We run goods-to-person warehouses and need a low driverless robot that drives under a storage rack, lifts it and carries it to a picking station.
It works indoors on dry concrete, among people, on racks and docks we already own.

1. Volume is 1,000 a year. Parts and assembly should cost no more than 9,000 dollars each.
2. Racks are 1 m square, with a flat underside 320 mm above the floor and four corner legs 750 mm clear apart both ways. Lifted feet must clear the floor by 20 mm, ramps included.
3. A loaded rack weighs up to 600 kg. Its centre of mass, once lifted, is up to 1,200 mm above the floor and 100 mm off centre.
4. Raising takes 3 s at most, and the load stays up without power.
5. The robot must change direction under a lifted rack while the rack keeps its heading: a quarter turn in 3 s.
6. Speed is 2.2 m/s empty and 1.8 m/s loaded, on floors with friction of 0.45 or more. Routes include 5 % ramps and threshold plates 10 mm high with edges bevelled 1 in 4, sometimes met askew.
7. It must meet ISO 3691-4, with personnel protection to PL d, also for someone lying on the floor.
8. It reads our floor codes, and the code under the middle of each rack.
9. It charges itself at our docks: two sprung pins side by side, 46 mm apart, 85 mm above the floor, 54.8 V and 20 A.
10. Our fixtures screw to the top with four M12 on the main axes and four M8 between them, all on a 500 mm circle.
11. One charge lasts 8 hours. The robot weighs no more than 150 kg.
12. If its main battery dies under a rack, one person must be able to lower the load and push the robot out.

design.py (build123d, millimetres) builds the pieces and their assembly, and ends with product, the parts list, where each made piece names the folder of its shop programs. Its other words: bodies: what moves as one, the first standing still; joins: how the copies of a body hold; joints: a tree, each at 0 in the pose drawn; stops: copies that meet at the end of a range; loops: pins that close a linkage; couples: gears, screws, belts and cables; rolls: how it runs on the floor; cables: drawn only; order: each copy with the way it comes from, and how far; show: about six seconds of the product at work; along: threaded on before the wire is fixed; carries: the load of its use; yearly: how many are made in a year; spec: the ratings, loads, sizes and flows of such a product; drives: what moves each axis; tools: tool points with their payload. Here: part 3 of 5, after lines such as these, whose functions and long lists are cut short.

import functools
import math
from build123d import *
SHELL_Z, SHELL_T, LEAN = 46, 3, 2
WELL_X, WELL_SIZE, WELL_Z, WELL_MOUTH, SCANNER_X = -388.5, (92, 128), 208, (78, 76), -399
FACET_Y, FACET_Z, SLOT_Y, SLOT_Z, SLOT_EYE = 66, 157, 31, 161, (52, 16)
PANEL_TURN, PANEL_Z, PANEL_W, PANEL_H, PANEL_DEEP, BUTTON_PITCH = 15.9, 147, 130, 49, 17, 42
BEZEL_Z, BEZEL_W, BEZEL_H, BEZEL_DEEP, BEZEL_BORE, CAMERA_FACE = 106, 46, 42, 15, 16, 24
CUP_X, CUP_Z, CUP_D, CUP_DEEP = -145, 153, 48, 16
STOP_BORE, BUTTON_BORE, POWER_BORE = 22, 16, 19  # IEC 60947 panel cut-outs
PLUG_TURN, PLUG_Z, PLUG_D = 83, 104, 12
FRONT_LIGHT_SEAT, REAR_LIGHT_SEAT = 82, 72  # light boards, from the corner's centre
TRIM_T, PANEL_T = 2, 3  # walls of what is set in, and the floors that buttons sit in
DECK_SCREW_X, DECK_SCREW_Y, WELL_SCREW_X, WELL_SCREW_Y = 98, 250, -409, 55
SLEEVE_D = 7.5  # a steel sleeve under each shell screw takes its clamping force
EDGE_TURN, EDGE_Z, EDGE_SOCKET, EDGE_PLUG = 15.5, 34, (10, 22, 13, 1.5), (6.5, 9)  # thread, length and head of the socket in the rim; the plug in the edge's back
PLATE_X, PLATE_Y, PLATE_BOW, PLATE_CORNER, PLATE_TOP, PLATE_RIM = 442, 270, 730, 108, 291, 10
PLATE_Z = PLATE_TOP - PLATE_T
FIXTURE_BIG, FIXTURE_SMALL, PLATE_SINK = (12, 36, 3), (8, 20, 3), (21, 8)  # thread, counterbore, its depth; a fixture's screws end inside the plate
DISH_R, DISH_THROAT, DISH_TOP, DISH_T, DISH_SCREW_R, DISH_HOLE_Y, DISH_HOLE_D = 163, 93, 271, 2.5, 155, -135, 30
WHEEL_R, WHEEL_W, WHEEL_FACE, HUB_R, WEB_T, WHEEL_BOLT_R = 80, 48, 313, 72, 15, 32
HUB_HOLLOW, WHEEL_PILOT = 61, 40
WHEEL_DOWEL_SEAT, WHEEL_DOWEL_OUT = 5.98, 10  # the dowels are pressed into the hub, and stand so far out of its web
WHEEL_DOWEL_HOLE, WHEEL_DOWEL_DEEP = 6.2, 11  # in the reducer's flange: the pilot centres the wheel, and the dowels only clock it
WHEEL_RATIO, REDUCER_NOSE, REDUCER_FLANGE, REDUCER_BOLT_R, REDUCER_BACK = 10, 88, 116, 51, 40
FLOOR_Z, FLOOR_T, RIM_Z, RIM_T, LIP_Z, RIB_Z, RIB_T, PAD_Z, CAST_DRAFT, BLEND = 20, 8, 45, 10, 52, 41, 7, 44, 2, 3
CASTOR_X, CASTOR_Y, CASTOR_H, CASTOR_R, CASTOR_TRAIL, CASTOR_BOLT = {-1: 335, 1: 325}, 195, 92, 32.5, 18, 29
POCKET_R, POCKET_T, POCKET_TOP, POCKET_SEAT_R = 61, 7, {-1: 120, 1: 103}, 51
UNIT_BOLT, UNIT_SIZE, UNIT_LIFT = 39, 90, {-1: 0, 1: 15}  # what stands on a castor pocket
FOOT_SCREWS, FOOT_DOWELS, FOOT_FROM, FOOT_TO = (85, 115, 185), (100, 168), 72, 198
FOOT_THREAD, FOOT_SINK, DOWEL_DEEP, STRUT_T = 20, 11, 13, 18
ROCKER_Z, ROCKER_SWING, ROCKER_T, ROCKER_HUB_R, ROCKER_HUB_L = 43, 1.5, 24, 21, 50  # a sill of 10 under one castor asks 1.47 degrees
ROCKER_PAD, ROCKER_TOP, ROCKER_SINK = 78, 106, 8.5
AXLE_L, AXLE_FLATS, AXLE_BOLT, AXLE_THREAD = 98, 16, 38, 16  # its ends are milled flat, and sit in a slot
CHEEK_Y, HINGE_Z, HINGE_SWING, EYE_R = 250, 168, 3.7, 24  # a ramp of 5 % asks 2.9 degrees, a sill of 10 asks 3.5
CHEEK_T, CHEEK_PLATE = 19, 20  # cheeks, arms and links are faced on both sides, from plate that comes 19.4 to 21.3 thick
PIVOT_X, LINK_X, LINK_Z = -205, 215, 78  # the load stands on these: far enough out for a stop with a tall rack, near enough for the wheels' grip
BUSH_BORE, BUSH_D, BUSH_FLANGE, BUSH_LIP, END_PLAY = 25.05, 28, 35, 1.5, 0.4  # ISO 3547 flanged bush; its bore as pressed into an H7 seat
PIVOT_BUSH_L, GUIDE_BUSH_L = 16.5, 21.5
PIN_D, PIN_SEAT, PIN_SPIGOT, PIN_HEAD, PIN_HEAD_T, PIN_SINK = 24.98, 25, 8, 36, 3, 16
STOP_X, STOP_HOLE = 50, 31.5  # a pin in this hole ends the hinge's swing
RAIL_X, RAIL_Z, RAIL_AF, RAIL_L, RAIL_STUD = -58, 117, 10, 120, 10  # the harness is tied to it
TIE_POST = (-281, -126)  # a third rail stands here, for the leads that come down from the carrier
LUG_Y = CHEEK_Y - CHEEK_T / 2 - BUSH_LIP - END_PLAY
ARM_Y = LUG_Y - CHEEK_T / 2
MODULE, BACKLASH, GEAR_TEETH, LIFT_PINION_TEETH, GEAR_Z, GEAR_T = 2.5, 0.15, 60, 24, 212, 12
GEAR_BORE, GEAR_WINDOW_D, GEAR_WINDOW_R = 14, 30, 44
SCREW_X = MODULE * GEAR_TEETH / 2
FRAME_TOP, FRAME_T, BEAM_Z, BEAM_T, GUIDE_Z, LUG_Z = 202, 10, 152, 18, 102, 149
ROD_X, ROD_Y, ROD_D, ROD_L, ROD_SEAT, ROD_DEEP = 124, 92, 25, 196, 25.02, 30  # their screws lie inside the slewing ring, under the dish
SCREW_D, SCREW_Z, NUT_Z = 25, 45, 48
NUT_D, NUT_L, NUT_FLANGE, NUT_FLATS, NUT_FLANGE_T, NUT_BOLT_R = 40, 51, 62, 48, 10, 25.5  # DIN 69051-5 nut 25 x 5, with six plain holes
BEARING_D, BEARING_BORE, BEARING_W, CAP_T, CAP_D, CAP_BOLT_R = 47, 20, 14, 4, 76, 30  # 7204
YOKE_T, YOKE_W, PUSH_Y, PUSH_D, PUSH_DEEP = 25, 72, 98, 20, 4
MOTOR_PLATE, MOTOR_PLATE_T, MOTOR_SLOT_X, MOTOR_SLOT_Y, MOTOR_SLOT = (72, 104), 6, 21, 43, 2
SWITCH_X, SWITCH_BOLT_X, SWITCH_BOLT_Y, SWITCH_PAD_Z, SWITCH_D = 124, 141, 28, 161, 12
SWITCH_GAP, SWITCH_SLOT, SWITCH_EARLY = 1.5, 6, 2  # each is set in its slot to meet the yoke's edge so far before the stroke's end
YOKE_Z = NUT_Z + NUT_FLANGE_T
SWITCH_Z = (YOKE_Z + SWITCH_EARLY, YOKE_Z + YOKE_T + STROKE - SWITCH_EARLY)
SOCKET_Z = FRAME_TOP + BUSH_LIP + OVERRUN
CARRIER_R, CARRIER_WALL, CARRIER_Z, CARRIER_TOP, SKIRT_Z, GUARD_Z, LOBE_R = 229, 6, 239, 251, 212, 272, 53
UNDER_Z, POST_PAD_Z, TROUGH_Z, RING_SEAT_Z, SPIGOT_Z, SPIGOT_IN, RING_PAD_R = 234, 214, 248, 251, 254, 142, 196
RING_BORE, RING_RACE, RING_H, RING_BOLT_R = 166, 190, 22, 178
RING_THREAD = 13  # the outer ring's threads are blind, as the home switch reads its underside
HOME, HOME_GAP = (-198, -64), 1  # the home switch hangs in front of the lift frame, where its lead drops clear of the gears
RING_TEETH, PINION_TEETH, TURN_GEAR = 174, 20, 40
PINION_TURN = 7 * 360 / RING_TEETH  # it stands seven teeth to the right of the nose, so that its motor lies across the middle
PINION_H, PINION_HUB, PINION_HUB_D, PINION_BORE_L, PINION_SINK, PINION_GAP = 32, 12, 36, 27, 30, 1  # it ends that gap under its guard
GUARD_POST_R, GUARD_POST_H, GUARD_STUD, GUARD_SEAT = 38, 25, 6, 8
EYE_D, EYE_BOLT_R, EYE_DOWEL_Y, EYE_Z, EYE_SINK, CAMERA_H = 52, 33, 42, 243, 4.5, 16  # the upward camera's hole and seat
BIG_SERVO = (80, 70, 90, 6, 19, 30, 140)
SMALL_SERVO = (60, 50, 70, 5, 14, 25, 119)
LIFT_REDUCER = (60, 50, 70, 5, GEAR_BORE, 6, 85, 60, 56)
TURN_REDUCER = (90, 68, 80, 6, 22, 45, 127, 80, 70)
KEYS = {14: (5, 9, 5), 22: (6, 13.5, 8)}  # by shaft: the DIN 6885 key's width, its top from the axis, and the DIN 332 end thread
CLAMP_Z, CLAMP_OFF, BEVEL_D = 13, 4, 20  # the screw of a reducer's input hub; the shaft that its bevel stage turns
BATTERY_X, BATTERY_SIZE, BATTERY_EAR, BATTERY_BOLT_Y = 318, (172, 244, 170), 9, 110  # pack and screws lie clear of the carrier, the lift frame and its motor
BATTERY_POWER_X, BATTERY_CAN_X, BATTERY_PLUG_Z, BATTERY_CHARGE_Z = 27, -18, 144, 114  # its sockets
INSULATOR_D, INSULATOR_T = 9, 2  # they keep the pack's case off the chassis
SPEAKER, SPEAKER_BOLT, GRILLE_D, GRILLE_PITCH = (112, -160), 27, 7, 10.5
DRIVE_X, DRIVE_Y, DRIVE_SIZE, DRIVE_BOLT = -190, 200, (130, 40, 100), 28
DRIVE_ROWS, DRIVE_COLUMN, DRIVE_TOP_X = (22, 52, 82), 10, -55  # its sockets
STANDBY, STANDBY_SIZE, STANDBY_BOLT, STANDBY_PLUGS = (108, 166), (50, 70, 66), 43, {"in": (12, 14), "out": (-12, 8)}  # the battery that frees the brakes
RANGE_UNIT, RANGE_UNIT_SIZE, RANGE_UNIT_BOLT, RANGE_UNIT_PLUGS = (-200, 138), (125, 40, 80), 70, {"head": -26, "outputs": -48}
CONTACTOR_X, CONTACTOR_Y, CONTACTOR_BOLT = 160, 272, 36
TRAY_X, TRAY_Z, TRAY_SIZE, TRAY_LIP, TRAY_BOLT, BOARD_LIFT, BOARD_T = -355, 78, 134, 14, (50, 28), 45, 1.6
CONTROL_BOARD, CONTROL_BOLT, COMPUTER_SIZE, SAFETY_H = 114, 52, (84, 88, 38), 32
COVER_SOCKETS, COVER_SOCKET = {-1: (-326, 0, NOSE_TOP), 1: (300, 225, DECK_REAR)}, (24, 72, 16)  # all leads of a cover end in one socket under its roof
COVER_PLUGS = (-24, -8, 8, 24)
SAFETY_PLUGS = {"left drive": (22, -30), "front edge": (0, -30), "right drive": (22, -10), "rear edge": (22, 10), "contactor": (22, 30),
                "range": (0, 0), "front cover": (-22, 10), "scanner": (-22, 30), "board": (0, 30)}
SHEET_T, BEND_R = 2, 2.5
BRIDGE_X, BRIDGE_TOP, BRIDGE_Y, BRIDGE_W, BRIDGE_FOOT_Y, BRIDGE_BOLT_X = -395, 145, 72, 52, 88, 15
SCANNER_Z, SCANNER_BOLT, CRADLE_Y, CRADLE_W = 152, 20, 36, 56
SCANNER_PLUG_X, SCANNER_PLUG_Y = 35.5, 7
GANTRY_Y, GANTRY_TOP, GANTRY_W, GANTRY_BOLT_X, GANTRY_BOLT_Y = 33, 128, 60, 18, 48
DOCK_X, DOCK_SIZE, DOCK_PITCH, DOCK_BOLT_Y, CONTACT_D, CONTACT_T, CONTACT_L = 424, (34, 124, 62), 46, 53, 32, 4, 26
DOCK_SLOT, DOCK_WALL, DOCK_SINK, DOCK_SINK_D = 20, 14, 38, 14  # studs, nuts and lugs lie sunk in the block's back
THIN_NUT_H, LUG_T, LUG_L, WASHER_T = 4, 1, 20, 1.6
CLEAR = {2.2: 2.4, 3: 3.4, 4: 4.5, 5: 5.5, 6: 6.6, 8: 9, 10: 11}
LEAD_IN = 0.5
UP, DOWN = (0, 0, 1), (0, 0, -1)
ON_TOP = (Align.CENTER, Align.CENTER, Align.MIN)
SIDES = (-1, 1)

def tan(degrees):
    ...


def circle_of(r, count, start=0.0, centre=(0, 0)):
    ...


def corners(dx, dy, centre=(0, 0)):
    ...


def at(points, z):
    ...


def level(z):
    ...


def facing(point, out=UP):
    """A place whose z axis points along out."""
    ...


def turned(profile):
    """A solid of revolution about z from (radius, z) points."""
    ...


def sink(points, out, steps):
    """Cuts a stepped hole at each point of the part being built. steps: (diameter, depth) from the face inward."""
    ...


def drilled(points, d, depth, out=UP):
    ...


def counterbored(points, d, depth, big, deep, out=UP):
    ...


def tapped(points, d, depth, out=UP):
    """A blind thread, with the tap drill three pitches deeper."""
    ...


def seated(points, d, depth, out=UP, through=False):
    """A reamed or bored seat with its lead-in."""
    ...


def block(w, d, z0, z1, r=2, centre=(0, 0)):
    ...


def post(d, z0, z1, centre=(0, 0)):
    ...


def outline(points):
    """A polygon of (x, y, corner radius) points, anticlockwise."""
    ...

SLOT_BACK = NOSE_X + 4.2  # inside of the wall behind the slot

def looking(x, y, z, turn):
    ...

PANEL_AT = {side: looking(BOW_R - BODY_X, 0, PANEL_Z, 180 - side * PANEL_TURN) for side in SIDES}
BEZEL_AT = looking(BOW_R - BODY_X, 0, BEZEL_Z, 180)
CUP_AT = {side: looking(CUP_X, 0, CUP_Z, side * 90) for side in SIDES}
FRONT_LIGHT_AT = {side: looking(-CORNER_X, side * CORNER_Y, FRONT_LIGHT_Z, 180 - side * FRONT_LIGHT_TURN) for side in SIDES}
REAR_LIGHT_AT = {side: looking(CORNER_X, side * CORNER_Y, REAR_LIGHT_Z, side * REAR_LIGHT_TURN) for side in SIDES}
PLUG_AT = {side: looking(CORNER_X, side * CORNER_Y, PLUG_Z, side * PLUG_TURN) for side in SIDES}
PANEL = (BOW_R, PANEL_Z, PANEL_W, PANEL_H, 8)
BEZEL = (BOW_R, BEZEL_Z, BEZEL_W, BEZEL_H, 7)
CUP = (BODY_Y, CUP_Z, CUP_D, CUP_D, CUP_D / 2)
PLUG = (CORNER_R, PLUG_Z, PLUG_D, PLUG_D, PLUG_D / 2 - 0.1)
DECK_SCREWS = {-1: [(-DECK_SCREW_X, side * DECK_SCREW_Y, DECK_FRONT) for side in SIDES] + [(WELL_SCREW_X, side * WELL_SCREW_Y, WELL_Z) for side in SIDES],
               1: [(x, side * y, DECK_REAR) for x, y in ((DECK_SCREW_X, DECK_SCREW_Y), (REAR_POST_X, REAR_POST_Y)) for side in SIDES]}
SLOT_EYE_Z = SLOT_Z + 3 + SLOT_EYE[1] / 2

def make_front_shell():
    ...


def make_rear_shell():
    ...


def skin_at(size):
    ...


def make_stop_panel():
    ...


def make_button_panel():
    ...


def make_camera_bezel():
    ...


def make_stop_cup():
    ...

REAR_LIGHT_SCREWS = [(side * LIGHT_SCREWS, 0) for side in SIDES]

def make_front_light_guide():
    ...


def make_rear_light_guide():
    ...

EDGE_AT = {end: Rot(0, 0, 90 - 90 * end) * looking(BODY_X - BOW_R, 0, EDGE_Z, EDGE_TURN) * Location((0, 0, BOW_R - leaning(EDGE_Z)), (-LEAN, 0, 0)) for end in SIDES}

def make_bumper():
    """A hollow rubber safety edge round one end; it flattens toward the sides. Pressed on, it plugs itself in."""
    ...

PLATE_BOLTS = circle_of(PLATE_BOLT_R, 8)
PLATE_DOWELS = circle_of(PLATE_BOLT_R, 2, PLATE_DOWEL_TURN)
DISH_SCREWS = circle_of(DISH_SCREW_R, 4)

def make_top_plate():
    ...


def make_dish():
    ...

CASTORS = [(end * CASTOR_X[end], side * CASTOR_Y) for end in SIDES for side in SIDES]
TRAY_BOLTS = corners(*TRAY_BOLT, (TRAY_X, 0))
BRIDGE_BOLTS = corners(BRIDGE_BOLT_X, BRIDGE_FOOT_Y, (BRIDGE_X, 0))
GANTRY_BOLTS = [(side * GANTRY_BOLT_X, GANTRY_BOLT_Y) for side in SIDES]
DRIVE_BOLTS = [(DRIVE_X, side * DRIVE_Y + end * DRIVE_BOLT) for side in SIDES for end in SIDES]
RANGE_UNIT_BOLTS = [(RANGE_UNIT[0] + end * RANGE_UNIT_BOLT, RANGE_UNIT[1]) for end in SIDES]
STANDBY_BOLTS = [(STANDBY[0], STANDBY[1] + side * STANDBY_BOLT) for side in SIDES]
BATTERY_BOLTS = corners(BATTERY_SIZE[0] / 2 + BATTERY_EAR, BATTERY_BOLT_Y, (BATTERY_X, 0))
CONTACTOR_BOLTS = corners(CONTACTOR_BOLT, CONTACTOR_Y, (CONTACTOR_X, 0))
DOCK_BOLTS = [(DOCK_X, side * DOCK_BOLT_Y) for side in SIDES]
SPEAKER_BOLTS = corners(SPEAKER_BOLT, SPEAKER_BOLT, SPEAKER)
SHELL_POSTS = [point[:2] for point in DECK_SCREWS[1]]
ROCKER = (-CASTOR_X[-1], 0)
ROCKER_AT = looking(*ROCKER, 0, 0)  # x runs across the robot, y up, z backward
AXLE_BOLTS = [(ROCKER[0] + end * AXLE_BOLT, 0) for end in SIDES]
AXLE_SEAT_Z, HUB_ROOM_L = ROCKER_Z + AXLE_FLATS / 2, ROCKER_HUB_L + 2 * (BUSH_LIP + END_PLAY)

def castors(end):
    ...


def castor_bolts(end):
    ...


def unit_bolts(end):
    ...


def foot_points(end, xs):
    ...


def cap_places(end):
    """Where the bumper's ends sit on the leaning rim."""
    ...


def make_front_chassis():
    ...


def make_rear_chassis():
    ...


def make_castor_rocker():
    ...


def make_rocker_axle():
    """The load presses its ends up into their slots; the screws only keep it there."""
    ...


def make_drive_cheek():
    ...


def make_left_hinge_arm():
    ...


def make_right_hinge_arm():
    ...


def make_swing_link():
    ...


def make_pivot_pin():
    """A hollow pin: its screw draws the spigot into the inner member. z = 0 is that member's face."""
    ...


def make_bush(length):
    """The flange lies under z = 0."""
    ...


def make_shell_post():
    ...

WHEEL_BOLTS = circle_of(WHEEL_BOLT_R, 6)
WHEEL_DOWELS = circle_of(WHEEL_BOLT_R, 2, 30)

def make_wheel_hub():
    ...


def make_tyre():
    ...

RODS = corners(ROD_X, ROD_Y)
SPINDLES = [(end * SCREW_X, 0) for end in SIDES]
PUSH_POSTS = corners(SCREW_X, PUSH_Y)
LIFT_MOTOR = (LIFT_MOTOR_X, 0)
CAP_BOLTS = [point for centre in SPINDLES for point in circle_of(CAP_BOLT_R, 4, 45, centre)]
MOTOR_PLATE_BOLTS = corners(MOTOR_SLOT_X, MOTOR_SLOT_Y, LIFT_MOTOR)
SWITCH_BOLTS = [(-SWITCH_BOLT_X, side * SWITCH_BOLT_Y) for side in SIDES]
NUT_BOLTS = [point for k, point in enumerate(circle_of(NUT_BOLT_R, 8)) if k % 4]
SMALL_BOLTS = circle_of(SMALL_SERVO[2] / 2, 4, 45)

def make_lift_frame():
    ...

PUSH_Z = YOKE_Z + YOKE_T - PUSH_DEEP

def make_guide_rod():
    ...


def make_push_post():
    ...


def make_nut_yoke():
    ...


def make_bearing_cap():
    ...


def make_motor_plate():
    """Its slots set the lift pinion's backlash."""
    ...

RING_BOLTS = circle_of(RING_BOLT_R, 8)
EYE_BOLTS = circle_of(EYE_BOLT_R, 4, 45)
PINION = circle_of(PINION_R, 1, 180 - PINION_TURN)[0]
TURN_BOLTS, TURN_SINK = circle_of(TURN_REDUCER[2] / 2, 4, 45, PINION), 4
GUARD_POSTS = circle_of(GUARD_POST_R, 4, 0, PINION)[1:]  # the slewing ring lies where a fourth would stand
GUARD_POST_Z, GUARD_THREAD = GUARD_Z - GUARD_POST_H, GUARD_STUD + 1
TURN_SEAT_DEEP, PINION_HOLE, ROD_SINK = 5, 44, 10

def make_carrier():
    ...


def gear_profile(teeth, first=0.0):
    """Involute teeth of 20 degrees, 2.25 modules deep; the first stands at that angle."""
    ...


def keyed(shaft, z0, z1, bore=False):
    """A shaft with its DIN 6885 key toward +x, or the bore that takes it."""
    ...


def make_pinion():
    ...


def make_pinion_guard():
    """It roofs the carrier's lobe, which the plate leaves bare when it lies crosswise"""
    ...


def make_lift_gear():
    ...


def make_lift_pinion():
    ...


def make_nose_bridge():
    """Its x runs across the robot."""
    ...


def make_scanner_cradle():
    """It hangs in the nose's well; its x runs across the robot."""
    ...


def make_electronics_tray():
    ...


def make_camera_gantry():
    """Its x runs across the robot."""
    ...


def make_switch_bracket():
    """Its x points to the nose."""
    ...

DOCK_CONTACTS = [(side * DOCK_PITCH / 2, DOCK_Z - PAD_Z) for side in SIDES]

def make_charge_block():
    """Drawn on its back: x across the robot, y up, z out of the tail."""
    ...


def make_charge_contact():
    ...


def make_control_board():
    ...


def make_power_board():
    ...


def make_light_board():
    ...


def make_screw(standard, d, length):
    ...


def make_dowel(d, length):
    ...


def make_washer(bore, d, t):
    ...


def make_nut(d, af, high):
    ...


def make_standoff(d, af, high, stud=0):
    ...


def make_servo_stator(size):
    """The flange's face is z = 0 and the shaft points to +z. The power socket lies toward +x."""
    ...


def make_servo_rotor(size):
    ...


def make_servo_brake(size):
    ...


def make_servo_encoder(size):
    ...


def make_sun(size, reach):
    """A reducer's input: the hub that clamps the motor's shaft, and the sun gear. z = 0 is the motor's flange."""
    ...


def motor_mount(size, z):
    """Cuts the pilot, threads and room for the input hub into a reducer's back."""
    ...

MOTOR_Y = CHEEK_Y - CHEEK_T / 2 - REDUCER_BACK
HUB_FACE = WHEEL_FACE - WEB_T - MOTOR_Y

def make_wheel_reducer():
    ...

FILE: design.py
def make_wheel_flange():
    with BuildPart() as p:
        add([post(66, 42.2, HUB_FACE - 21.8), post(80, HUB_FACE - 21.8, HUB_FACE), post(WHEEL_PILOT - 0.04, HUB_FACE, HUB_FACE + 4)])
        drilled([(0, 0, 42.2)], 12.1, 20, DOWN)
        drilled(at(WHEEL_BOLTS, HUB_FACE), 8, 18)
        seated(at(WHEEL_DOWELS, HUB_FACE), WHEEL_DOWEL_HOLE, WHEEL_DOWEL_DEEP)
    return p.part


def motor_place(size):
    """Where the motor sits on a right-angle reducer: its shaft points to the output's axis, and its y up."""
    return facing((0, size[8], -size[6]), (0, -1, 0))


def reducer_elbow(size):
    """The bevel stage and the motor's adapter; z = 0 is the motor's flange."""
    elbow, reach = size[7:]
    with BuildPart() as p:
        add([block(SMALL_SERVO[0], SMALL_SERVO[0], 0, reach - elbow / 2, 6), block(elbow, elbow, reach - elbow / 2, reach + elbow / 2, 6)])
        motor_mount(SMALL_SERVO, 0)
        drilled([(0, 0, 0)], 12.1, reach, DOWN)
    return p.part


def make_small_reducer(size):
    """z = 0 is the output flange; the planet stages hang under it, and the motor lies toward +y."""
    side, pilot, circle, screw, shaft, corner, drop, elbow, _ = size
    stages = drop - elbow / 2
    with BuildPart() as p:
        add([block(side, side, -12, 0, corner), post(elbow - 2, -stages - 6, -12), post(pilot - 0.04, 0, 3), motor_place(size) * reducer_elbow(size)])
        sink([(0, 0, 3)], UP, [(shaft + 4.1, 0), (shaft + 4.1, 6), (44.1, 6), (44.1, stages), (BEVEL_D + 0.1, stages), (BEVEL_D + 0.1, drop + 13)])
        drilled(at(circle_of(circle / 2, 4, 45), 0), screw, 12)
    return p.part


def make_reducer_shaft(size, shoulder, seat):
    """All that turns about the output's axis, with the keyed shaft, tapped for an end screw."""
    shaft, drop, stages = size[4], size[6], size[6] - size[7] / 2
    with BuildPart() as p:
        add([post(BEVEL_D, -drop - 9.8, 3.2 - stages), post(44, 3.2 - stages, -3.2), post(shaft + 4, -3.2, shoulder), keyed(shaft, shoulder, shoulder + seat - 0.5)])
        drilled([(0, 0, shoulder + seat - 0.5)], KEYS[shaft][2], 2.5 * KEYS[shaft][2])
    return p.part


def make_small_sun(size):
    return make_sun(SMALL_SERVO, size[8] - BEVEL_D / 2 - 0.2)


BEARING_Z, GEAR_TOP = FRAME_TOP - 2 * BEARING_W, GEAR_Z + GEAR_T


def make_ball_screw():
    """It hangs from its locknut."""
    with BuildPart() as p:
        add([post(SCREW_D, SCREW_Z, BEARING_Z), post(BEARING_BORE + 0.01, BEARING_Z, FRAME_TOP - 0.5), post(BEARING_BORE, FRAME_TOP - 0.5, GEAR_Z), keyed(GEAR_BORE, GEAR_Z, GEAR_TOP - 0.5)])
        drilled([(0, 0, GEAR_TOP - 0.5)], 5, 12.5)
    return p.part


def make_ball_nut():
    with BuildPart() as p:
        with BuildSketch(level(NUT_Z)):
            Circle(NUT_FLANGE / 2)
            Rectangle(NUT_FLATS, NUT_FLANGE + 2, mode=Mode.INTERSECT)
        extrude(amount=NUT_FLANGE_T)
        add(post(NUT_D, YOKE_Z, NUT_Z + NUT_L))
        drilled([(0, 0, NUT_Z + NUT_L)], SCREW_D + 0.1, NUT_L)
        drilled(at(NUT_BOLTS, YOKE_Z), CLEAR[6], NUT_FLANGE_T)
    return p.part


def make_bearing_inner():
    return turned([(BEARING_BORE / 2, 0), (15, 0), (15, 4.5), (14, 7), (15, 9.5), (15, BEARING_W), (BEARING_BORE / 2, BEARING_W)])


def make_bearing_outer():
    return turned([(BEARING_D / 2, 0), (BEARING_D / 2, BEARING_W), (19, BEARING_W), (19, 10.5), (15.05, 9.5), (14.05, 7), (15.05, 4.5), (19, 3.5), (19, 0)])


def make_locknut():
    with BuildPart() as p:
        add(turned([(BEARING_BORE / 2, 0), (13, 0), (16, 1.5), (16, 6), (BEARING_BORE / 2, 6)]))
        with PolarLocations(16, 4):
            Box(4, 4, 6, align=ON_TOP, mode=Mode.SUBTRACT)
    return p.part


BALL_Z = (RING_SEAT_Z + PLATE_Z) / 2


def make_inner_ring():
    top, r = RING_SEAT_Z + RING_H, RING_RACE - 0.05
    with BuildPart() as p:
        add(turned([(RING_BORE + LEAD_IN, RING_SEAT_Z), (r, RING_SEAT_Z), (r, BALL_Z - 5), (r + 5, BALL_Z), (r, BALL_Z + 5), (r, top), (RING_BORE, top), (RING_BORE, RING_SEAT_Z + LEAD_IN)]))
        counterbored(at(RING_BOLTS, top), CLEAR[8], RING_H, 14, 9)
    return p.part


def make_outer_ring():
    low, r = PLATE_Z - RING_H, RING_RACE + 0.05
    with BuildPart() as p:
        extrude(Pos(0, 0, low) * gear_profile(RING_TEETH, 180 / RING_TEETH), amount=RING_H, dir=UP)
        add(turned([(0, low), (r, low), (r, BALL_Z - 5), (r + 5, BALL_Z), (r, BALL_Z + 5), (r, PLATE_Z), (0, PLATE_Z)]), mode=Mode.SUBTRACT)
        tapped(at(PLATE_BOLTS, PLATE_Z), 10, RING_THREAD)
        drilled(at(PLATE_DOWELS, PLATE_Z), 5.98, 10)
        drilled([(*HOME, low)], 8, 3, DOWN)  # the home switch's mark
    return p.part


def make_castor_plate():
    with BuildPart() as p:
        add([block(76, 76, CASTOR_H - 8, CASTOR_H, 10), post(68, CASTOR_H - 14, CASTOR_H - 8)])
        sink([(0, 0, CASTOR_H - 14)], DOWN, [(20.1, 0), (20.1, 6), (30.1, 6), (30.1, 11)])
        drilled(at(corners(CASTOR_BOLT, CASTOR_BOLT), CASTOR_H), 8, 8)
    return p.part


def make_castor_fork():
    race = CASTOR_H - 14.05
    with BuildPart() as p:
        add([post(70, race - 9, race), post(20, race, race + 6.1), post(30, race + 6.1, race + 11)])
        extrude(Plane.XZ * outline([(-26, race - 8, 0), (CASTOR_TRAIL - 10, CASTOR_R - 14, 10), (CASTOR_TRAIL + 14, CASTOR_R - 14, 10), (CASTOR_TRAIL + 14, race - 8, 0)]), amount=6, both=True)
        drilled([(CASTOR_TRAIL, 6, CASTOR_R)], 12.1, 12, (0, 1, 0))
    return p.part


def make_castor_wheels():
    r = CASTOR_R
    half = [(6, 6.1), (r - 6, 6.1), (r - 6, 7), (r - 2, 7), (r, 9), (r, 24), (r - 2, 26), (r - 8, 26), (r - 9, 23), (9, 23), (9, 26), (0, 26)]
    return turned([*((x, -z) for x, z in half[::-1]), *half])


def make_scanner():
    """Its two plugs hang straight down, so that they pass the well's mouth with it."""
    with BuildPart() as p:
        add(block(60, 60, 0, 62, 6))
        with BuildSketch(Plane.XZ) as s:
            Polygon((0, 62), (29, 62), (29, 64), (21, 65), (27, 86), (36, 86), (36, 97), (30, 97), (29, 95), (21, 95), (20, 98), (0, 98), align=None)
            fillet([v for v in s.vertices() if v.X > 35], 3)
        revolve(axis=Axis.Z)
        add([block(13, 28, 30, 48, 2, (SCANNER_PLUG_X - 1, 0)), *(post(10, 0, 30, (SCANNER_PLUG_X, side * SCANNER_PLUG_Y)) for side in SIDES)])
        drilled(at(corners(SCANNER_BOLT, SCANNER_BOLT), 0), 4, 10, DOWN)
    return p.part


def make_range_sensor():
    """Two ultrasonic transducers in a head that looks out of the slot; z = 0 is its adhesive face."""
    with BuildPart() as p:
        add([block(SLOT_EYE[0] + 10, SLOT_EYE[1] + 8, -4.5, 0, 3), block(SLOT_EYE[0] - 2, SLOT_EYE[1] - 2, 0, 9, 3)])
        add([block(20, 10, 8.5, 9, 4, (side * 12, 0)) for side in SIDES], mode=Mode.SUBTRACT)
    return p.part


def make_range_unit():
    high = RANGE_UNIT_SIZE[2]
    with BuildPart() as p:
        add([block(*RANGE_UNIT_SIZE[:2], 0, high, 3), *(block(12, 16, high, high + 6, 1, (x, 0)) for x in RANGE_UNIT_PLUGS.values())])
        with_ears([(end * RANGE_UNIT_BOLT, 0) for end in SIDES], CLEAR[5], 16)
    return p.part


def make_edge_socket():
    """Its head bears on the rim, z = 0; the harness plugs into its back."""
    (d, length, head, high), (plug, reach) = EDGE_SOCKET, EDGE_PLUG
    with BuildPart() as p:
        add([post(d, -RIM_T - 2, 0), post(d - 2, -length, -RIM_T - 2), post(head, 0, high)])
        drilled([(0, 0, high)], plug + 0.1, reach + 0.5)
        add(block(head + 1, 1.5, 0.5, high, 0.1), mode=Mode.SUBTRACT)
    return p.part


def make_code_camera():
    """Its shoulder is z = 0; lens and ring light look toward +z; the socket lies toward +y."""
    with BuildPart() as p:
        add([block(56, 56, -CAMERA_H, 0, 9), post(EYE_D - 1, 0, 6), block(14, 8, -14, -6, 1, (0, 31))])
        sink([(0, 0, 6)], UP, [(30, 0), (28, 1.5), (20, 1.5), (20, 2.5)])
        drilled(at(EYE_BOLTS, 0), 4, CAMERA_H)
    return p.part


def make_barrel(d, collar, face, behind_panel):
    """A button or camera for a panel hole; z = 0 is the panel's face."""
    return turned([(0, -behind_panel), (d / 2 - 1.5, -behind_panel), (d / 2 - 1.5, -12), (d / 2, -12), (d / 2, 0), (collar / 2, 0), (collar / 2, face - 0.8), (collar / 2 - 0.8, face),
                   (d / 2 - 2, face), (d / 2 - 2, face - 0.6), (0, face - 0.6)])


def make_front_camera():
    with BuildPart() as p:
        add([make_barrel(BEZEL_BORE, CAMERA_FACE - 2, 3, 14), block(CAMERA_FACE, CAMERA_FACE, 0, 4, 5)])
        sink([(0, 0, 4)], UP, [(10, 0), (8, 1)])
    return p.part


def make_stop_button():
    """A short-bodied type: the cheek lies 31 behind the floor of each side cup."""
    r = STOP_BORE / 2
    with BuildPart() as p:
        add(turned([(0, -20), (r - 1.5, -20), (r - 1.5, -12), (r, -12), (r, 0), (r + 2, 0), (r + 2, 4), (9, 4), (9, 8), (14.5, 8), (14.5, 19), (8, 20), (7.5, 19), (6, 19), (5.5, 20), (0, 20)]))
        fillet(p.edges().filter_by(GeomType.CIRCLE).filter_by(lambda e: e.radius > 14), 2)
    return p.part


def make_blanking_plug():
    r, back = PLUG_D / 2, -SHELL_T - 0.25
    return turned([(0, 1.2), (r, 1), (r + 1, 0), (r, 0), (r, back), (r + 0.6, back), (r - 1, back - 2), (0, back - 2)])


def make_inductive_switch(d, length):
    """Its face is z = 0."""
    return turned([(0, 0), (d / 2, 0), (d / 2, 6 - length), (d / 2 - 1.5, 6 - length), (d / 2 - 1.5, -length), (0, -length)])


def with_ears(points, hole, w=18, t=3):
    """Adds a screwed-down ear at each point of the unit being built."""
    for x, y in points:
        add(block(w, w, 0, t, 3, (x, y)))
    drilled(at(points, t), hole, t)


def make_battery():
    length, wide, high = BATTERY_SIZE
    with BuildPart() as p:
        add(block(length, wide, 0, high, 6))
        with_ears(corners(length / 2 + BATTERY_EAR, BATTERY_BOLT_Y), INSULATOR_D + 0.2, 19)
        for x, w in ((BATTERY_POWER_X, 40), (BATTERY_CAN_X, 14)):
            add(block(w, 28, BATTERY_PLUG_Z - 9, BATTERY_PLUG_Z + 9, 2, (x, -wide / 2)))
        add(block(32, 24, BATTERY_CHARGE_Z, BATTERY_CHARGE_Z + 18, 2, (length / 2, 0)))
        add(block(44, 100, high, high + 8, 12) - block(30, 86, high, high + 8, 6))  # folding handle
    return p.part


def make_insulator():
    """A shoulder washer; the shoulder lies under z = 0."""
    return turned([(3.1, INSULATOR_T), (8, INSULATOR_T), (8, 0), (INSULATOR_D / 2, 0), (INSULATOR_D / 2, -1.4), (3.1, -1.4)])


def make_cable_lug():
    """Its barrel points to +y."""
    with BuildPart() as p:
        add([make_washer(8.4, 14, LUG_T), block(6, 6, 0, LUG_T, 0.5, (0, 8.5)), facing((0, LUG_L - 10, LUG_T / 2), (0, 1, 0)) * post(6.4, 0, 10)])
        drilled([(0, LUG_L, LUG_T / 2)], 5, 7, (0, 1, 0))
    return p.part


def make_standby_battery():
    """The converter's 24 V charges it and is looped through, to leave beside the battery's own."""
    high = STANDBY_SIZE[2]
    with BuildPart() as p:
        add([block(*STANDBY_SIZE[:2], 0, high, 4), *(block(12, 16, high, high + 6, 1, point) for point in STANDBY_PLUGS.values())])
        with_ears([(0, side * STANDBY_BOLT) for side in SIDES], CLEAR[5], 17)
    return p.part


def make_servo_drive():
    """Two axes. Sockets toward +x: from the bottom motors, encoders, then supply and resistor; on top, CAN and safety."""
    length, thick, high = DRIVE_SIZE
    with BuildPart() as p:
        add(block(length, thick, 0, high, 2))
        with_ears([(0, side * DRIVE_BOLT) for side in SIDES], CLEAR[5], 17)
        with GridLocations(12, thick, 10, 2):
            with Locations((0, 0, 10)):
                Box(6, 8, high - 20, align=ON_TOP, mode=Mode.SUBTRACT)
        add([block(10, 18, z - 9, z + 9, 1, (length / 2 + 3, side * DRIVE_COLUMN)) for z in DRIVE_ROWS for side in SIDES])
        add([block(12, 16, high, high + 8, 1, (DRIVE_TOP_X, side * DRIVE_COLUMN)) for side in SIDES])
    return p.part


def make_contactor():
    with BuildPart() as p:
        add([post(52, 0, 56), block(18, 2 * CONTACTOR_BOLT, 0, 3), *(post(10, 56, 68, (0, side * 14)) for side in SIDES), block(8, 12, 56, 64, 1, (-16, 0))])
        with_ears([(0, side * CONTACTOR_BOLT) for side in SIDES], CLEAR[5])
    return p.part


def make_braking_resistor():
    with BuildPart() as p:
        add([block(30, 56, 0, 80), block(12, 20, 80, 88, 1)])
        with GridLocations(30, 10, 2, 5):
            Box(8, 4, 80, align=ON_TOP, mode=Mode.SUBTRACT)
        with_ears([(0, side * CONTACTOR_BOLT) for side in SIDES], CLEAR[5])
    return p.part


def make_computer():
    length, wide, high = COMPUTER_SIZE
    with BuildPart() as p:
        add(block(length, wide, 0, high, 4))
        with GridLocations(8, 1, 9, 1):
            with Locations((0, 0, high - 8)):
                Box(4, wide, 8, align=ON_TOP, mode=Mode.SUBTRACT)
        with_ears(corners(*TRAY_BOLT), CLEAR[4], 17, 2)
        add([block(12, 8, 14, 26, 1, (length / 2 + 4, y)) for y in (-10, 10)] + [block(14, 6, 14, 26, 1, (x, side * (wide / 2 + 2))) for x in (26, 8, -10) for side in SIDES])
    return p.part


def pocket_unit(*bodies):
    """A unit on a square base that stands on a castor pocket."""
    with BuildPart() as p:
        add([block(UNIT_SIZE, UNIT_SIZE, 0, BOARD_T, 5), *bodies])
        drilled(at(corners(UNIT_BOLT, UNIT_BOLT), BOARD_T), CLEAR[4], BOARD_T)
    return p.part


def make_speaker():
    """It faces down, onto the grille in the floor."""
    with BuildPart() as p:
        add([block(66, 66, 0, 2, 7), turned([(0, 2), (29, 2), (17, 16), (17, 28), (0, 28)]), block(12, 10, 2, 18, 1, (0, -24))])
        sink([(0, 0, 0)], DOWN, [(54, 0), (18, 10)])
        drilled(at(corners(SPEAKER_BOLT, SPEAKER_BOLT), 2), CLEAR[4], 2)
    return p.part


def make_safety_controller():
    return pocket_unit(block(66, 86, 1, SAFETY_H, 3), *(block(12, 16, SAFETY_H, SAFETY_H + 6, 1, point) for point in SAFETY_PLUGS.values()))


def make_cover_socket():
    """It hangs from its adhesive face, z = 0. The cover's leads enter its ends; the chassis' leads plug into it from below."""
    w, length, high = COVER_SOCKET
    with BuildPart() as p:
        add([block(w, length, 4 - high, 0, 3), *(block(w - 8, 12, -high, 4 - high, 1, (0, y)) for y in COVER_PLUGS)])
    return p.part


def make_radio():
    return pocket_unit(block(66, 66, 1, 26, 4), *(post(9, 26, 72, (24, side * 22)) for side in SIDES), block(12, 16, 1, 16, 1, (37, 0)))


def make_converter():
    return pocket_unit(block(66, 86, 1, 32, 3), *(block(3, 80, 32, 42, 1, (x, 0)) for x in range(-28, 29, 8)), *(block(12, 16, 1, 18, 1, (-37, y)) for y in (-14, 14)))


# ================================================================ Places

def heads(points, out=UP):
    return [facing(point, out) for point in points]


def within(frames, places):
    return [frame * place for frame in frames for place in places]


def upright(x, y, z=0):
    """For a plate drawn with y up: its z points to the robot's left."""
    return Location((x, y, z), (90, 0, 0))


def outward(x, y, z, side):
    """z points out of that side, x backward."""
    return facing((x, side * y, z), (0, side, 0))


LEFT, RIGHT = (0, -1, 0), (0, 1, 0)
FLIP = Rot(180, 0, 0)
# Pin joints, left then right: chassis hinge, frame pivot, foot of the link, head of the link; last, without a bush, the hinge's stop
PIN_JOINTS = [(0, HINGE_Z), (PIVOT_X, HINGE_Z), (LINK_X, LINK_Z), (LINK_X, HINGE_Z), (STOP_X, HINGE_Z)]
PINS_AT = [outward(x, LUG_Y, z, side) for x, z in PIN_JOINTS for side in SIDES]
ROCKER_BUSHES_AT = [facing((ROCKER[0] + end * ROCKER_HUB_L / 2, 0, ROCKER_Z), (-end, 0, 0)) for end in SIDES]
RAILS_AT = [*(facing((RAIL_X, side * (CHEEK_Y - CHEEK_T / 2), RAIL_Z), (0, -side, 0)) for side in SIDES), Pos(*TIE_POST, PAD_Z)]
WHEELS_AT = [outward(0, WHEEL_FACE, WHEEL_R, side) for side in SIDES]
REDUCERS_AT = [outward(0, MOTOR_Y, WHEEL_R, side) for side in SIDES]
WHEEL_MOTORS_AT = [place * Rot(0, 0, 180) for place in REDUCERS_AT]
WHEEL_ENCODERS_AT = [place * Rot(0, 0, -90 * side) for side, place in zip(SIDES, REDUCERS_AT)]
LIFT_GEAR_AT, TURN_GEAR_AT = Pos(*LIFT_MOTOR, FRAME_TOP), Location((*PINION, UNDER_Z), (0, 0, 180))
SMALL_MOTORS_AT = [LIFT_GEAR_AT * motor_place(LIFT_REDUCER), TURN_GEAR_AT * motor_place(TURN_REDUCER)]
SMALL_CASES_AT = [place * Rot(0, 0, -90) for place in SMALL_MOTORS_AT]  # their sockets hang underneath
# The gears on each side of the rear screw's stand half a tooth on
SPINDLES_AT = [Location((*SPINDLES[0], 0), (0, 0, 180 / GEAR_TEETH)), Pos(*SPINDLES[1])]
LIFT_SHAFT_AT = LIFT_GEAR_AT * Rot(0, 0, 180 / LIFT_PINION_TEETH)
BEARINGS_AT = [Pos(x, y, BEARING_Z + k * BEARING_W) for x, y in SPINDLES for k in range(2)]
GEAR_ENDS = at([*SPINDLES, LIFT_MOTOR], GEAR_TOP)
CAMERAS_AT = [Location((0, 0, EYE_Z), (0, 0, 180)), Pos(0, 0, GANTRY_TOP - SHEET_T - CAMERA_H) * FLIP]
PINION_Z = GUARD_Z - PINION_GAP - PINION_H
TURN_SHAFT_AT = Location((*PINION, UNDER_Z), (0, 0, -PINION_TURN))
CASTORS_AT = [Pos(x, y) for x, y in CASTORS]
UNIT_Z = {end: POCKET_TOP[end] + UNIT_LIFT[end] for end in SIDES}
SAFETY_AT, RADIO_AT, POWER_AT, CONVERTER_AT = [Pos(x, y, UNIT_Z[end]) for end in SIDES for x, y in castors(end)]
STANDBY_AT, RANGE_UNIT_AT = Pos(*STANDBY, PAD_Z), Pos(*RANGE_UNIT, PAD_Z)
CONTACTOR_AT, RESISTOR_AT = [Location((CONTACTOR_X, side * CONTACTOR_Y, PAD_Z), (0, 0, -90)) for side in SIDES]
COVER_SOCKETS_AT = [Pos(x, y, z - SHELL_T) for x, y, z in COVER_SOCKETS.values()]
BATTERY_Z = PAD_Z + INSULATOR_T
BATTERY_AT, SCANNER_AT = Pos(BATTERY_X, 0, BATTERY_Z), Pos(SCANNER_X, 0, SCANNER_Z)
DOCK_SEAT_Z = PAD_Z + DOCK_SIZE[2] - DOCK_SINK
BRIDGE_AT, TRAY_AT = Location((BRIDGE_X, 0, PAD_Z), (0, 0, 90)), Pos(TRAY_X, 0, TRAY_Z)
RANGE_SENSOR_AT = looking(SLOT_BACK - (WELL_Z - SLOT_EYE_Z) * tan(1), 0, SLOT_EYE_Z, 180) * Rot(-1, 0, 0)
BOARD_Z = TRAY_Z + SHEET_T + BOARD_LIFT
BOARD_POSTS = corners(CONTROL_BOLT, CONTROL_BOLT, (TRAY_X, 0))
WELL_POSTS = [(WELL_SCREW_X, side * WELL_SCREW_Y) for side in SIDES]
BLOCK_AT = looking(DOCK_X, 0, PAD_Z, 0)
LUGS_AT = within([BLOCK_AT], heads(at(DOCK_CONTACTS, DOCK_SIZE[0] / 2 - DOCK_WALL - THIN_NUT_H - LUG_T)))  # each between two nuts
LIGHT_BOARDS_AT = [*(FRONT_LIGHT_AT[side] * Location((0, 0, FRONT_LIGHT_SEAT - BOARD_T), (0, 0, 90)) for side in SIDES),
                   *(REAR_LIGHT_AT[side] * Pos(0, 0, REAR_LIGHT_SEAT - BOARD_T) for side in SIDES)]
PANEL_FLOOR = skin_at(PANEL) - PANEL_DEEP
STOPS_AT = [PANEL_AT[-1] * Pos(0, 0, PANEL_FLOOR), *(CUP_AT[side] * Pos(0, 0, skin_at(CUP) - CUP_DEEP) for side in SIDES)]
BUTTONS_AT = [PANEL_AT[side] * Pos(x, 0, PANEL_FLOOR) for side, x in ((-1, -BUTTON_PITCH), (1, 0), (1, BUTTON_PITCH))]
POWER_BUTTONS_AT = [PANEL_AT[side] * Pos(-side * BUTTON_PITCH, 0, PANEL_FLOOR) for side in SIDES]
FRONT_EYE_AT = BEZEL_AT * Pos(0, 0, skin_at(BEZEL) - BEZEL_DEEP)
PANEL_NUT_H = 4
BEHIND_PANEL = Pos(0, 0, -PANEL_T - PANEL_NUT_H)
SWITCHES_AT = [facing((-SCREW_X - YOKE_W / 2 - SWITCH_GAP, 0, z), (1, 0, 0)) for z in SWITCH_Z]
CAPS = cap_places(-1) + cap_places(1)
CAP, BUTTON, COUNTERSUNK = "ISO4762", "ISO7380", "ISO10642"

# Screws: standard, thread, length, and the place of each. Those that go into metal are bought with a patch of thread lock
SCREWS = {
    "Castor screw": (CAP, 8, 20, heads(at(castor_bolts(1), POCKET_TOP[1]))),
    "Rocker screw": (CAP, 8, 16, heads(at(castor_bolts(-1), ROCKER_TOP - ROCKER_SINK))),
    "Axle screw": (CAP, 8, 30, heads(at(AXLE_BOLTS, AXLE_SEAT_Z - AXLE_FLATS), DOWN)),
    "Foot screw": (CAP, 10, 30, heads(at(foot_points(-1, FOOT_SCREWS) + foot_points(1, FOOT_SCREWS), FLOOR_Z + FOOT_SINK), DOWN)),
    "Reducer screw": (CAP, 6, 30, within(REDUCERS_AT, heads(at(circle_of(REDUCER_BOLT_R, 6), REDUCER_BACK + CHEEK_T)))),
    "Wheel motor screw": (CAP, 6, 20, within(REDUCERS_AT, heads(at(circle_of(BIG_SERVO[2] / 2, 4, 45), -8), DOWN))),
    "Wheel screw": (CAP, 8, 20, within(WHEELS_AT, heads(at(WHEEL_BOLTS, -9)))),
    "Pin screw": (CAP, 8, 35, within(PINS_AT, [Pos(0, 0, PIN_SINK)])),

    "Cap screw": (BUTTON, 5, 12, heads(at(CAP_BOLTS, FRAME_TOP + CAP_T))),
    "Nut screw": (CAP, 6, 25, within(heads(at(SPINDLES, 0)), heads(at(NUT_BOLTS, NUT_Z), DOWN))),
    "Yoke screw": (CAP, 8, 25, heads(at(PUSH_POSTS, YOKE_Z + 9), DOWN)),
    "Post screw": (CAP, 8, 45, heads(at(PUSH_POSTS, CARRIER_TOP))),
    "Rod screw": (CAP, 10, 25, heads(at(RODS, SPIGOT_Z - ROD_SINK))),
    "Motor plate screw": (BUTTON, 6, 16, heads(at(MOTOR_PLATE_BOLTS, FRAME_TOP + MOTOR_PLATE_T))),
    "Lift reducer screw": (BUTTON, 5, 16, within([LIFT_GEAR_AT], heads(at(SMALL_BOLTS, MOTOR_PLATE_T)))),
    "Turn reducer screw": (CAP, 6, 20, heads(at(TURN_BOLTS, TROUGH_Z - TURN_SINK))),
    "Small motor screw": (CAP, 5, 16, within(SMALL_MOTORS_AT, heads(at(SMALL_BOLTS, -8), DOWN))),
    "Shaft end screw": (BUTTON, 5, 12, within(heads(GEAR_ENDS), [Pos(0, 0, 2)])),
    "Pinion screw": (BUTTON, 8, 16, heads([(*PINION, PINION_Z + PINION_BORE_L + 2)])),
    "Guard screw": (COUNTERSUNK, 3, 10, heads(at(GUARD_POSTS, GUARD_Z + SHEET_T))),
    "Switch bracket screw": (CAP, 5, 12, heads(at(SWITCH_BOLTS, SWITCH_PAD_Z - SHEET_T), DOWN)),
    "Ring screw": (CAP, 8, 25, heads(at(RING_BOLTS, RING_SEAT_Z + RING_H - 9))),
    "Plate screw": (BUTTON, 10, 20, heads(at(PLATE_BOLTS, PLATE_TOP - PLATE_SINK[1] + 2))),  # 10.9, tightened to 24 kN
    "Dish screw": (CAP, 4, 25, heads(at(DISH_SCREWS, DISH_TOP))),
    "Up camera screw": (CAP, 4, 12, heads(at(EYE_BOLTS, CARRIER_TOP - EYE_SINK))),
    "Down camera screw": (CAP, 4, 10, heads(at(EYE_BOLTS, GANTRY_TOP))),
    "Gantry screw": (CAP, 5, 12, heads(at(GANTRY_BOLTS, PAD_Z + SHEET_T))),
    "Bridge screw": (CAP, 5, 12, heads(at(BRIDGE_BOLTS, PAD_Z + SHEET_T))),
    "Scanner screw": (CAP, 4, 10, heads(at(corners(SCANNER_BOLT, SCANNER_BOLT, (SCANNER_X, 0)), SCANNER_Z - SHEET_T), DOWN)),
    "Well post screw": (CAP, 5, 10, heads(at(WELL_POSTS, BRIDGE_TOP - SHEET_T), DOWN)),
    "Tray screw": (CAP, 4, 12, heads(at(TRAY_BOLTS, TRAY_Z + SHEET_T + 2))),
    "Board post screw": (BUTTON, 3, 8, heads(at(BOARD_POSTS, TRAY_Z), DOWN)),
    "Board screw": (BUTTON, 3, 8, heads(at(BOARD_POSTS, BOARD_Z + BOARD_T))),
    "Drive screw": (CAP, 5, 12, heads(at(DRIVE_BOLTS, PAD_Z + 3))),
    "Range unit screw": (CAP, 5, 12, heads(at(RANGE_UNIT_BOLTS, PAD_Z + 3))),
    "Standby screw": (CAP, 5, 12, heads(at(STANDBY_BOLTS, PAD_Z + 3))),
    "Contactor screw": (CAP, 5, 12, heads(at(CONTACTOR_BOLTS, PAD_Z + 3))),
    "Battery screw": (CAP, 6, 16, heads(at(BATTERY_BOLTS, BATTERY_Z + 3 + INSULATOR_T))),
    "Speaker screw": (CAP, 4, 12, heads(at(SPEAKER_BOLTS, PAD_Z + 2))),
    "Charge block screw": (CAP, 6, 35, heads(at(DOCK_BOLTS, DOCK_SEAT_Z + WASHER_T))),
    "Unit screw": (CAP, 4, 8, heads([point for end in SIDES for point in at(unit_bolts(end), UNIT_Z[end] + BOARD_T)])),
    "Shell screw": (BUTTON, 5, 12, heads(DECK_SCREWS[-1][:2] + DECK_SCREWS[1])),
    "Cradle screw": (BUTTON, 5, 12, heads(at(WELL_POSTS, WELL_Z + SHEET_T))),
    "Clamp screw": (CAP, 4, 10, [place * facing((size[4] / 2 + CLAMP_OFF, 3, CLAMP_Z), RIGHT) for places, size in ((REDUCERS_AT, BIG_SERVO), (SMALL_MOTORS_AT, SMALL_SERVO)) for place in places]),
    "Light board screw": ("TAPPING", 2.2, 6.5, within(LIGHT_BOARDS_AT, heads(at(REAR_LIGHT_SCREWS, 0), DOWN))),
    "Bumper screw": (BUTTON, 4, 12, [facing(*cap) * Pos(0, 0, 3) for cap in CAPS]),
}


def screws(name):
    return copies_at(make_screw(*SCREWS[name][:3]), SCREWS[name][3])


def copies_at(piece, places):
    return [place * piece for place in places]


if __name__ == "__main__":
    bumper = make_bumper()
    assembly = Compound(children=[
        Location() * make_front_chassis(),  # Front chassis-1
        Location() * make_rear_chassis(),  # Rear chassis-1
        ROCKER_AT * make_castor_rocker(),  # Castor rocker-1
        ROCKER_AT * Pos(0, ROCKER_Z) * make_rocker_axle(),  # Rocker axle-1
        *copies_at(make_castor_plate(), CASTORS_AT),  # Castor plate
        *copies_at(make_castor_fork(), CASTORS_AT),  # Castor fork
        *copies_at(make_castor_wheels(), within(CASTORS_AT, [upright(CASTOR_TRAIL, 0, CASTOR_R)])),  # Castor wheels
        *copies_at(make_dowel(8, 24), heads(at(foot_points(-1, FOOT_DOWELS) + foot_points(1, FOOT_DOWELS), PAD_Z - DOWEL_DEEP))),  # Foot dowel
        *copies_at(make_drive_cheek(), [upright(0, side * CHEEK_Y) for side in SIDES]),  # Drive cheek
        upright(0, -ARM_Y) * make_left_hinge_arm(),  # Left hinge arm-1
        upright(0, ARM_Y) * make_right_hinge_arm(),  # Right hinge arm-1
        *copies_at(make_swing_link(), [upright(LINK_X, side * CHEEK_Y, LINK_Z) for side in SIDES]),  # Swing link
        *copies_at(make_pivot_pin(), PINS_AT),  # Pivot pin
        *copies_at(make_bush(PIVOT_BUSH_L), within(PINS_AT[:8], [Pos(0, 0, END_PLAY + BUSH_LIP)]) + ROCKER_BUSHES_AT),  # Pivot bush
        *copies_at(make_standoff(6, RAIL_AF, RAIL_L, RAIL_STUD), RAILS_AT),  # Cable rail
        *copies_at(make_wheel_reducer(), REDUCERS_AT),  # Wheel reducer
        *copies_at(make_wheel_flange(), REDUCERS_AT),  # Wheel flange
        *copies_at(make_sun(BIG_SERVO, 60), REDUCERS_AT),  # Wheel sun
        *copies_at(make_servo_stator(BIG_SERVO), WHEEL_MOTORS_AT),  # Wheel stator
        *copies_at(make_servo_rotor(BIG_SERVO), WHEEL_MOTORS_AT),  # Wheel rotor
        *copies_at(make_servo_brake(BIG_SERVO), WHEEL_MOTORS_AT),  # Wheel brake
        *copies_at(make_servo_encoder(BIG_SERVO), WHEEL_ENCODERS_AT),  # Wheel encoder
        *copies_at(make_wheel_hub(), WHEELS_AT),  # Wheel hub
        *copies_at(make_tyre(), WHEELS_AT),  # Tyre
        *copies_at(make_dowel(6, 20), within(WHEELS_AT, heads(at(WHEEL_DOWELS, -WEB_T - WHEEL_DOWEL_OUT)))),  # Wheel dowel
        Location() * make_lift_frame(),  # Lift frame-1
        *copies_at(make_bush(GUIDE_BUSH_L), heads(at(RODS, FRAME_TOP), DOWN) + heads(at(RODS, GUIDE_Z))),  # Guide bush
        *copies_at(make_bearing_inner(), BEARINGS_AT),  # Bearing inner ring
        *copies_at(make_bearing_outer(), BEARINGS_AT),  # Bearing outer ring
        *copies_at(make_bearing_cap(), heads(at(SPINDLES, FRAME_TOP))),  # Bearing cap
        SPINDLES_AT[0] * make_ball_screw(),  # Front ball screw-1
        Pos(*SPINDLES[0]) * make_ball_nut(),  # Front ball nut-1
        SPINDLES_AT[1] * make_ball_screw(),  # Ball screw-1
        Pos(*SPINDLES[1]) * make_ball_nut(),  # Ball nut-1
        *copies_at(make_locknut(), heads(at(SPINDLES, FRAME_TOP))),  # Locknut
        *copies_at(make_nut_yoke(), heads(at(SPINDLES, YOKE_Z))),  # Nut yoke
        *copies_at(make_push_post(), heads(at(PUSH_POSTS, PUSH_Z))),  # Push post
        *copies_at(make_guide_rod(), heads(at(RODS, SOCKET_Z + ROD_DEEP - ROD_L))),  # Guide rod
        LIFT_GEAR_AT * make_motor_plate(),  # Motor plate-1
        LIFT_GEAR_AT * make_small_reducer(LIFT_REDUCER),  # Lift reducer-1
        LIFT_SHAFT_AT * make_reducer_shaft(LIFT_REDUCER, GEAR_Z - FRAME_TOP, GEAR_T),  # Lift shaft-1
        SMALL_MOTORS_AT[0] * make_small_sun(LIFT_REDUCER),  # Lift sun-1
        TURN_GEAR_AT * make_small_reducer(TURN_REDUCER),  # Turn reducer-1
        TURN_SHAFT_AT * make_reducer_shaft(TURN_REDUCER, PINION_Z - UNDER_Z, PINION_BORE_L),  # Turn shaft-1
        SMALL_MOTORS_AT[1] * make_small_sun(TURN_REDUCER),  # Turn sun-1
        *copies_at(make_servo_stator(SMALL_SERVO), SMALL_CASES_AT),  # Small stator
        *copies_at(make_servo_rotor(SMALL_SERVO), SMALL_MOTORS_AT),  # Small rotor
        *copies_at(make_servo_brake(SMALL_SERVO), SMALL_MOTORS_AT),  # Small brake
        *copies_at(make_servo_encoder(SMALL_SERVO), SMALL_CASES_AT),  # Small encoder
        *copies_at(make_lift_gear(), within(SPINDLES_AT, [Pos(0, 0, GEAR_Z)])),  # Lift gear
        LIFT_SHAFT_AT * Pos(0, 0, GEAR_Z - FRAME_TOP) * make_lift_pinion(),  # Lift pinion-1
        *copies_at(make_washer(5.3, 19, 2), heads(GEAR_ENDS)),  # Shaft end washer
        Pos(*PINION, PINION_Z + PINION_BORE_L) * make_washer(8.4, 28, 2),  # Pinion washer-1
        Rot(0, 0, 180) * make_switch_bracket(),  # Switch bracket-1
        *copies_at(make_inductive_switch(SWITCH_D, 34), SWITCHES_AT),  # Limit switch
        *copies_at(make_nut(SWITCH_D, 17, 4), heads([(-x, 0, z) for z in SWITCH_Z for x in (SWITCH_X - SHEET_T - 4, SWITCH_X)], (-1, 0, 0))),  # Switch nut
        Location() * make_carrier(),  # Carrier-1
        Location() * make_inner_ring(),  # Inner ring-1
        Location() * make_outer_ring(),  # Outer ring-1
        TURN_SHAFT_AT * Pos(0, 0, PINION_Z - UNDER_Z) * make_pinion(),  # Pinion-1
        *copies_at(make_standoff(3, 5.5, GUARD_POST_H, GUARD_STUD), heads(at(GUARD_POSTS, GUARD_POST_Z))),  # Guard post
        Pos(0, 0, GUARD_Z) * make_pinion_guard(),  # Pinion guard-1
        Pos(*HOME, PLATE_Z - RING_H - HOME_GAP) * make_inductive_switch(8, 40),  # Home switch-1
        Pos(*HOME, CARRIER_Z - 4) * make_nut(8, 13, 4),  # Home switch nut-1
        *copies_at(make_dowel(6, 16), heads(at(PLATE_DOWELS, PLATE_Z - 10))),  # Plate dowel
        Location() * make_dish(),  # Dish-1
        Location() * make_top_plate(),  # Top plate-1
        *copies_at(make_washer(10.5, 20, 2), heads(at(PLATE_BOLTS, PLATE_TOP - PLATE_SINK[1]))),  # Plate washer
        *copies_at(make_code_camera(), CAMERAS_AT),  # Code camera
        Location((0, 0, PAD_Z), (0, 0, -90)) * make_camera_gantry(),  # Camera gantry-1
        TRAY_AT * make_electronics_tray(),  # Electronics tray-1
        TRAY_AT * Pos(0, 0, SHEET_T) * make_computer(),  # Computer-1
        *copies_at(make_standoff(3, 5.5, BOARD_LIFT), heads(at(BOARD_POSTS, TRAY_Z + SHEET_T))),  # Board post
        Pos(TRAY_X, 0, BOARD_Z) * make_control_board(),  # Control board-1
        BRIDGE_AT * make_nose_bridge(),  # Nose bridge-1
        Location((SCANNER_X, 0, 0), (0, 0, 90)) * make_scanner_cradle(),  # Scanner cradle-1
        SCANNER_AT * make_scanner(),  # Laser scanner-1
        *copies_at(make_standoff(5, 10, WELL_Z - SHELL_T - BRIDGE_TOP), heads(at(WELL_POSTS, BRIDGE_TOP))),  # Well post
        *copies_at(make_servo_drive(), [Pos(DRIVE_X, side * DRIVE_Y, PAD_Z) for side in SIDES]),  # Servo drive
        RANGE_UNIT_AT * make_range_unit(),  # Range unit-1
        STANDBY_AT * make_standby_battery(),  # Standby battery-1
        *copies_at(make_standoff(4, 7, UNIT_LIFT[1], 8), heads(at(unit_bolts(1), POCKET_TOP[1]))),  # Unit post
        Pos(*SPEAKER, PAD_Z) * make_speaker(),  # Speaker-1
        SAFETY_AT * make_safety_controller(),  # Safety controller-1
        RADIO_AT * make_radio(),  # Radio-1
        POWER_AT * make_power_board(),  # Power board-1
        CONVERTER_AT * make_converter(),  # Converter-1
        CONTACTOR_AT * make_contactor(),  # Contactor-1
        RESISTOR_AT * make_braking_resistor(),  # Braking resistor-1
        BATTERY_AT * make_battery(),  # Battery-1
        *copies_at(make_insulator(), heads(at(BATTERY_BOLTS, BATTERY_Z), DOWN) + heads(at(BATTERY_BOLTS, BATTERY_Z + 3))),  # Insulator
        BLOCK_AT * make_charge_block(),  # Charge block-1
        *copies_at(make_washer(6.4, 12, WASHER_T), heads(at(DOCK_BOLTS, DOCK_SEAT_Z))),  # Charge block washer
        *copies_at(make_charge_contact(), within([BLOCK_AT], heads(at(DOCK_CONTACTS, DOCK_SIZE[0] / 2)))),  # Charge contact
        *copies_at(make_nut(8, 13, THIN_NUT_H), within(LUGS_AT, [Pos(0, 0, LUG_T), Pos(0, 0, -THIN_NUT_H)])),  # Contact nut
        *copies_at(make_cable_lug(), LUGS_AT),  # Cable lug
        *copies_at(make_shell_post(), heads(at(SHELL_POSTS, PAD_Z))),  # Shell post
        Location() * make_front_shell(),  # Front shell-1
        Location() * make_rear_shell(),  # Rear shell-1
        *copies_at(make_washer(CLEAR[5], SLEEVE_D, SHELL_T), within(heads(DECK_SCREWS[-1] + DECK_SCREWS[1]), [Pos(0, 0, -SHELL_T)])),  # Screw sleeve
        *copies_at(make_cover_socket(), COVER_SOCKETS_AT),  # Cover socket
        PANEL_AT[-1] * make_stop_panel(),  # Stop panel-1
        PANEL_AT[1] * make_button_panel(),  # Button panel-1
        BEZEL_AT * make_camera_bezel(),  # Camera bezel-1
        *copies_at(make_stop_cup(), CUP_AT.values()),  # Stop cup
        *copies_at(make_stop_button(), STOPS_AT),  # Stop button
        *copies_at(make_nut(STOP_BORE, 26, PANEL_NUT_H), within(STOPS_AT, [BEHIND_PANEL])),  # Stop nut
        *copies_at(make_barrel(BUTTON_BORE, 19, 3, 22), BUTTONS_AT),  # Button
        FRONT_EYE_AT * make_front_camera(),  # Front camera-1
        *copies_at(make_nut(BUTTON_BORE, 19, PANEL_NUT_H), within([*BUTTONS_AT, FRONT_EYE_AT], [BEHIND_PANEL])),  # Button nut
        *copies_at(make_barrel(POWER_BORE, 23, 3, 22), POWER_BUTTONS_AT),  # Large button
        *copies_at(make_nut(POWER_BORE, 22, PANEL_NUT_H), within(POWER_BUTTONS_AT, [BEHIND_PANEL])),  # Large button nut
        RANGE_SENSOR_AT * make_range_sensor(),  # Range sensor-1
        *copies_at(make_front_light_guide(), FRONT_LIGHT_AT.values()),  # Front light guide
        *copies_at(make_rear_light_guide(), REAR_LIGHT_AT.values()),  # Rear light guide
        *copies_at(make_light_board(), LIGHT_BOARDS_AT),  # Light board
        *copies_at(make_blanking_plug(), within(PLUG_AT.values(), [Location((0, 0, skin_at(PLUG)), (-LEAN, 0, 0))])),  # Blanking plug
        *copies_at(make_edge_socket(), EDGE_AT.values()),  # Edge socket
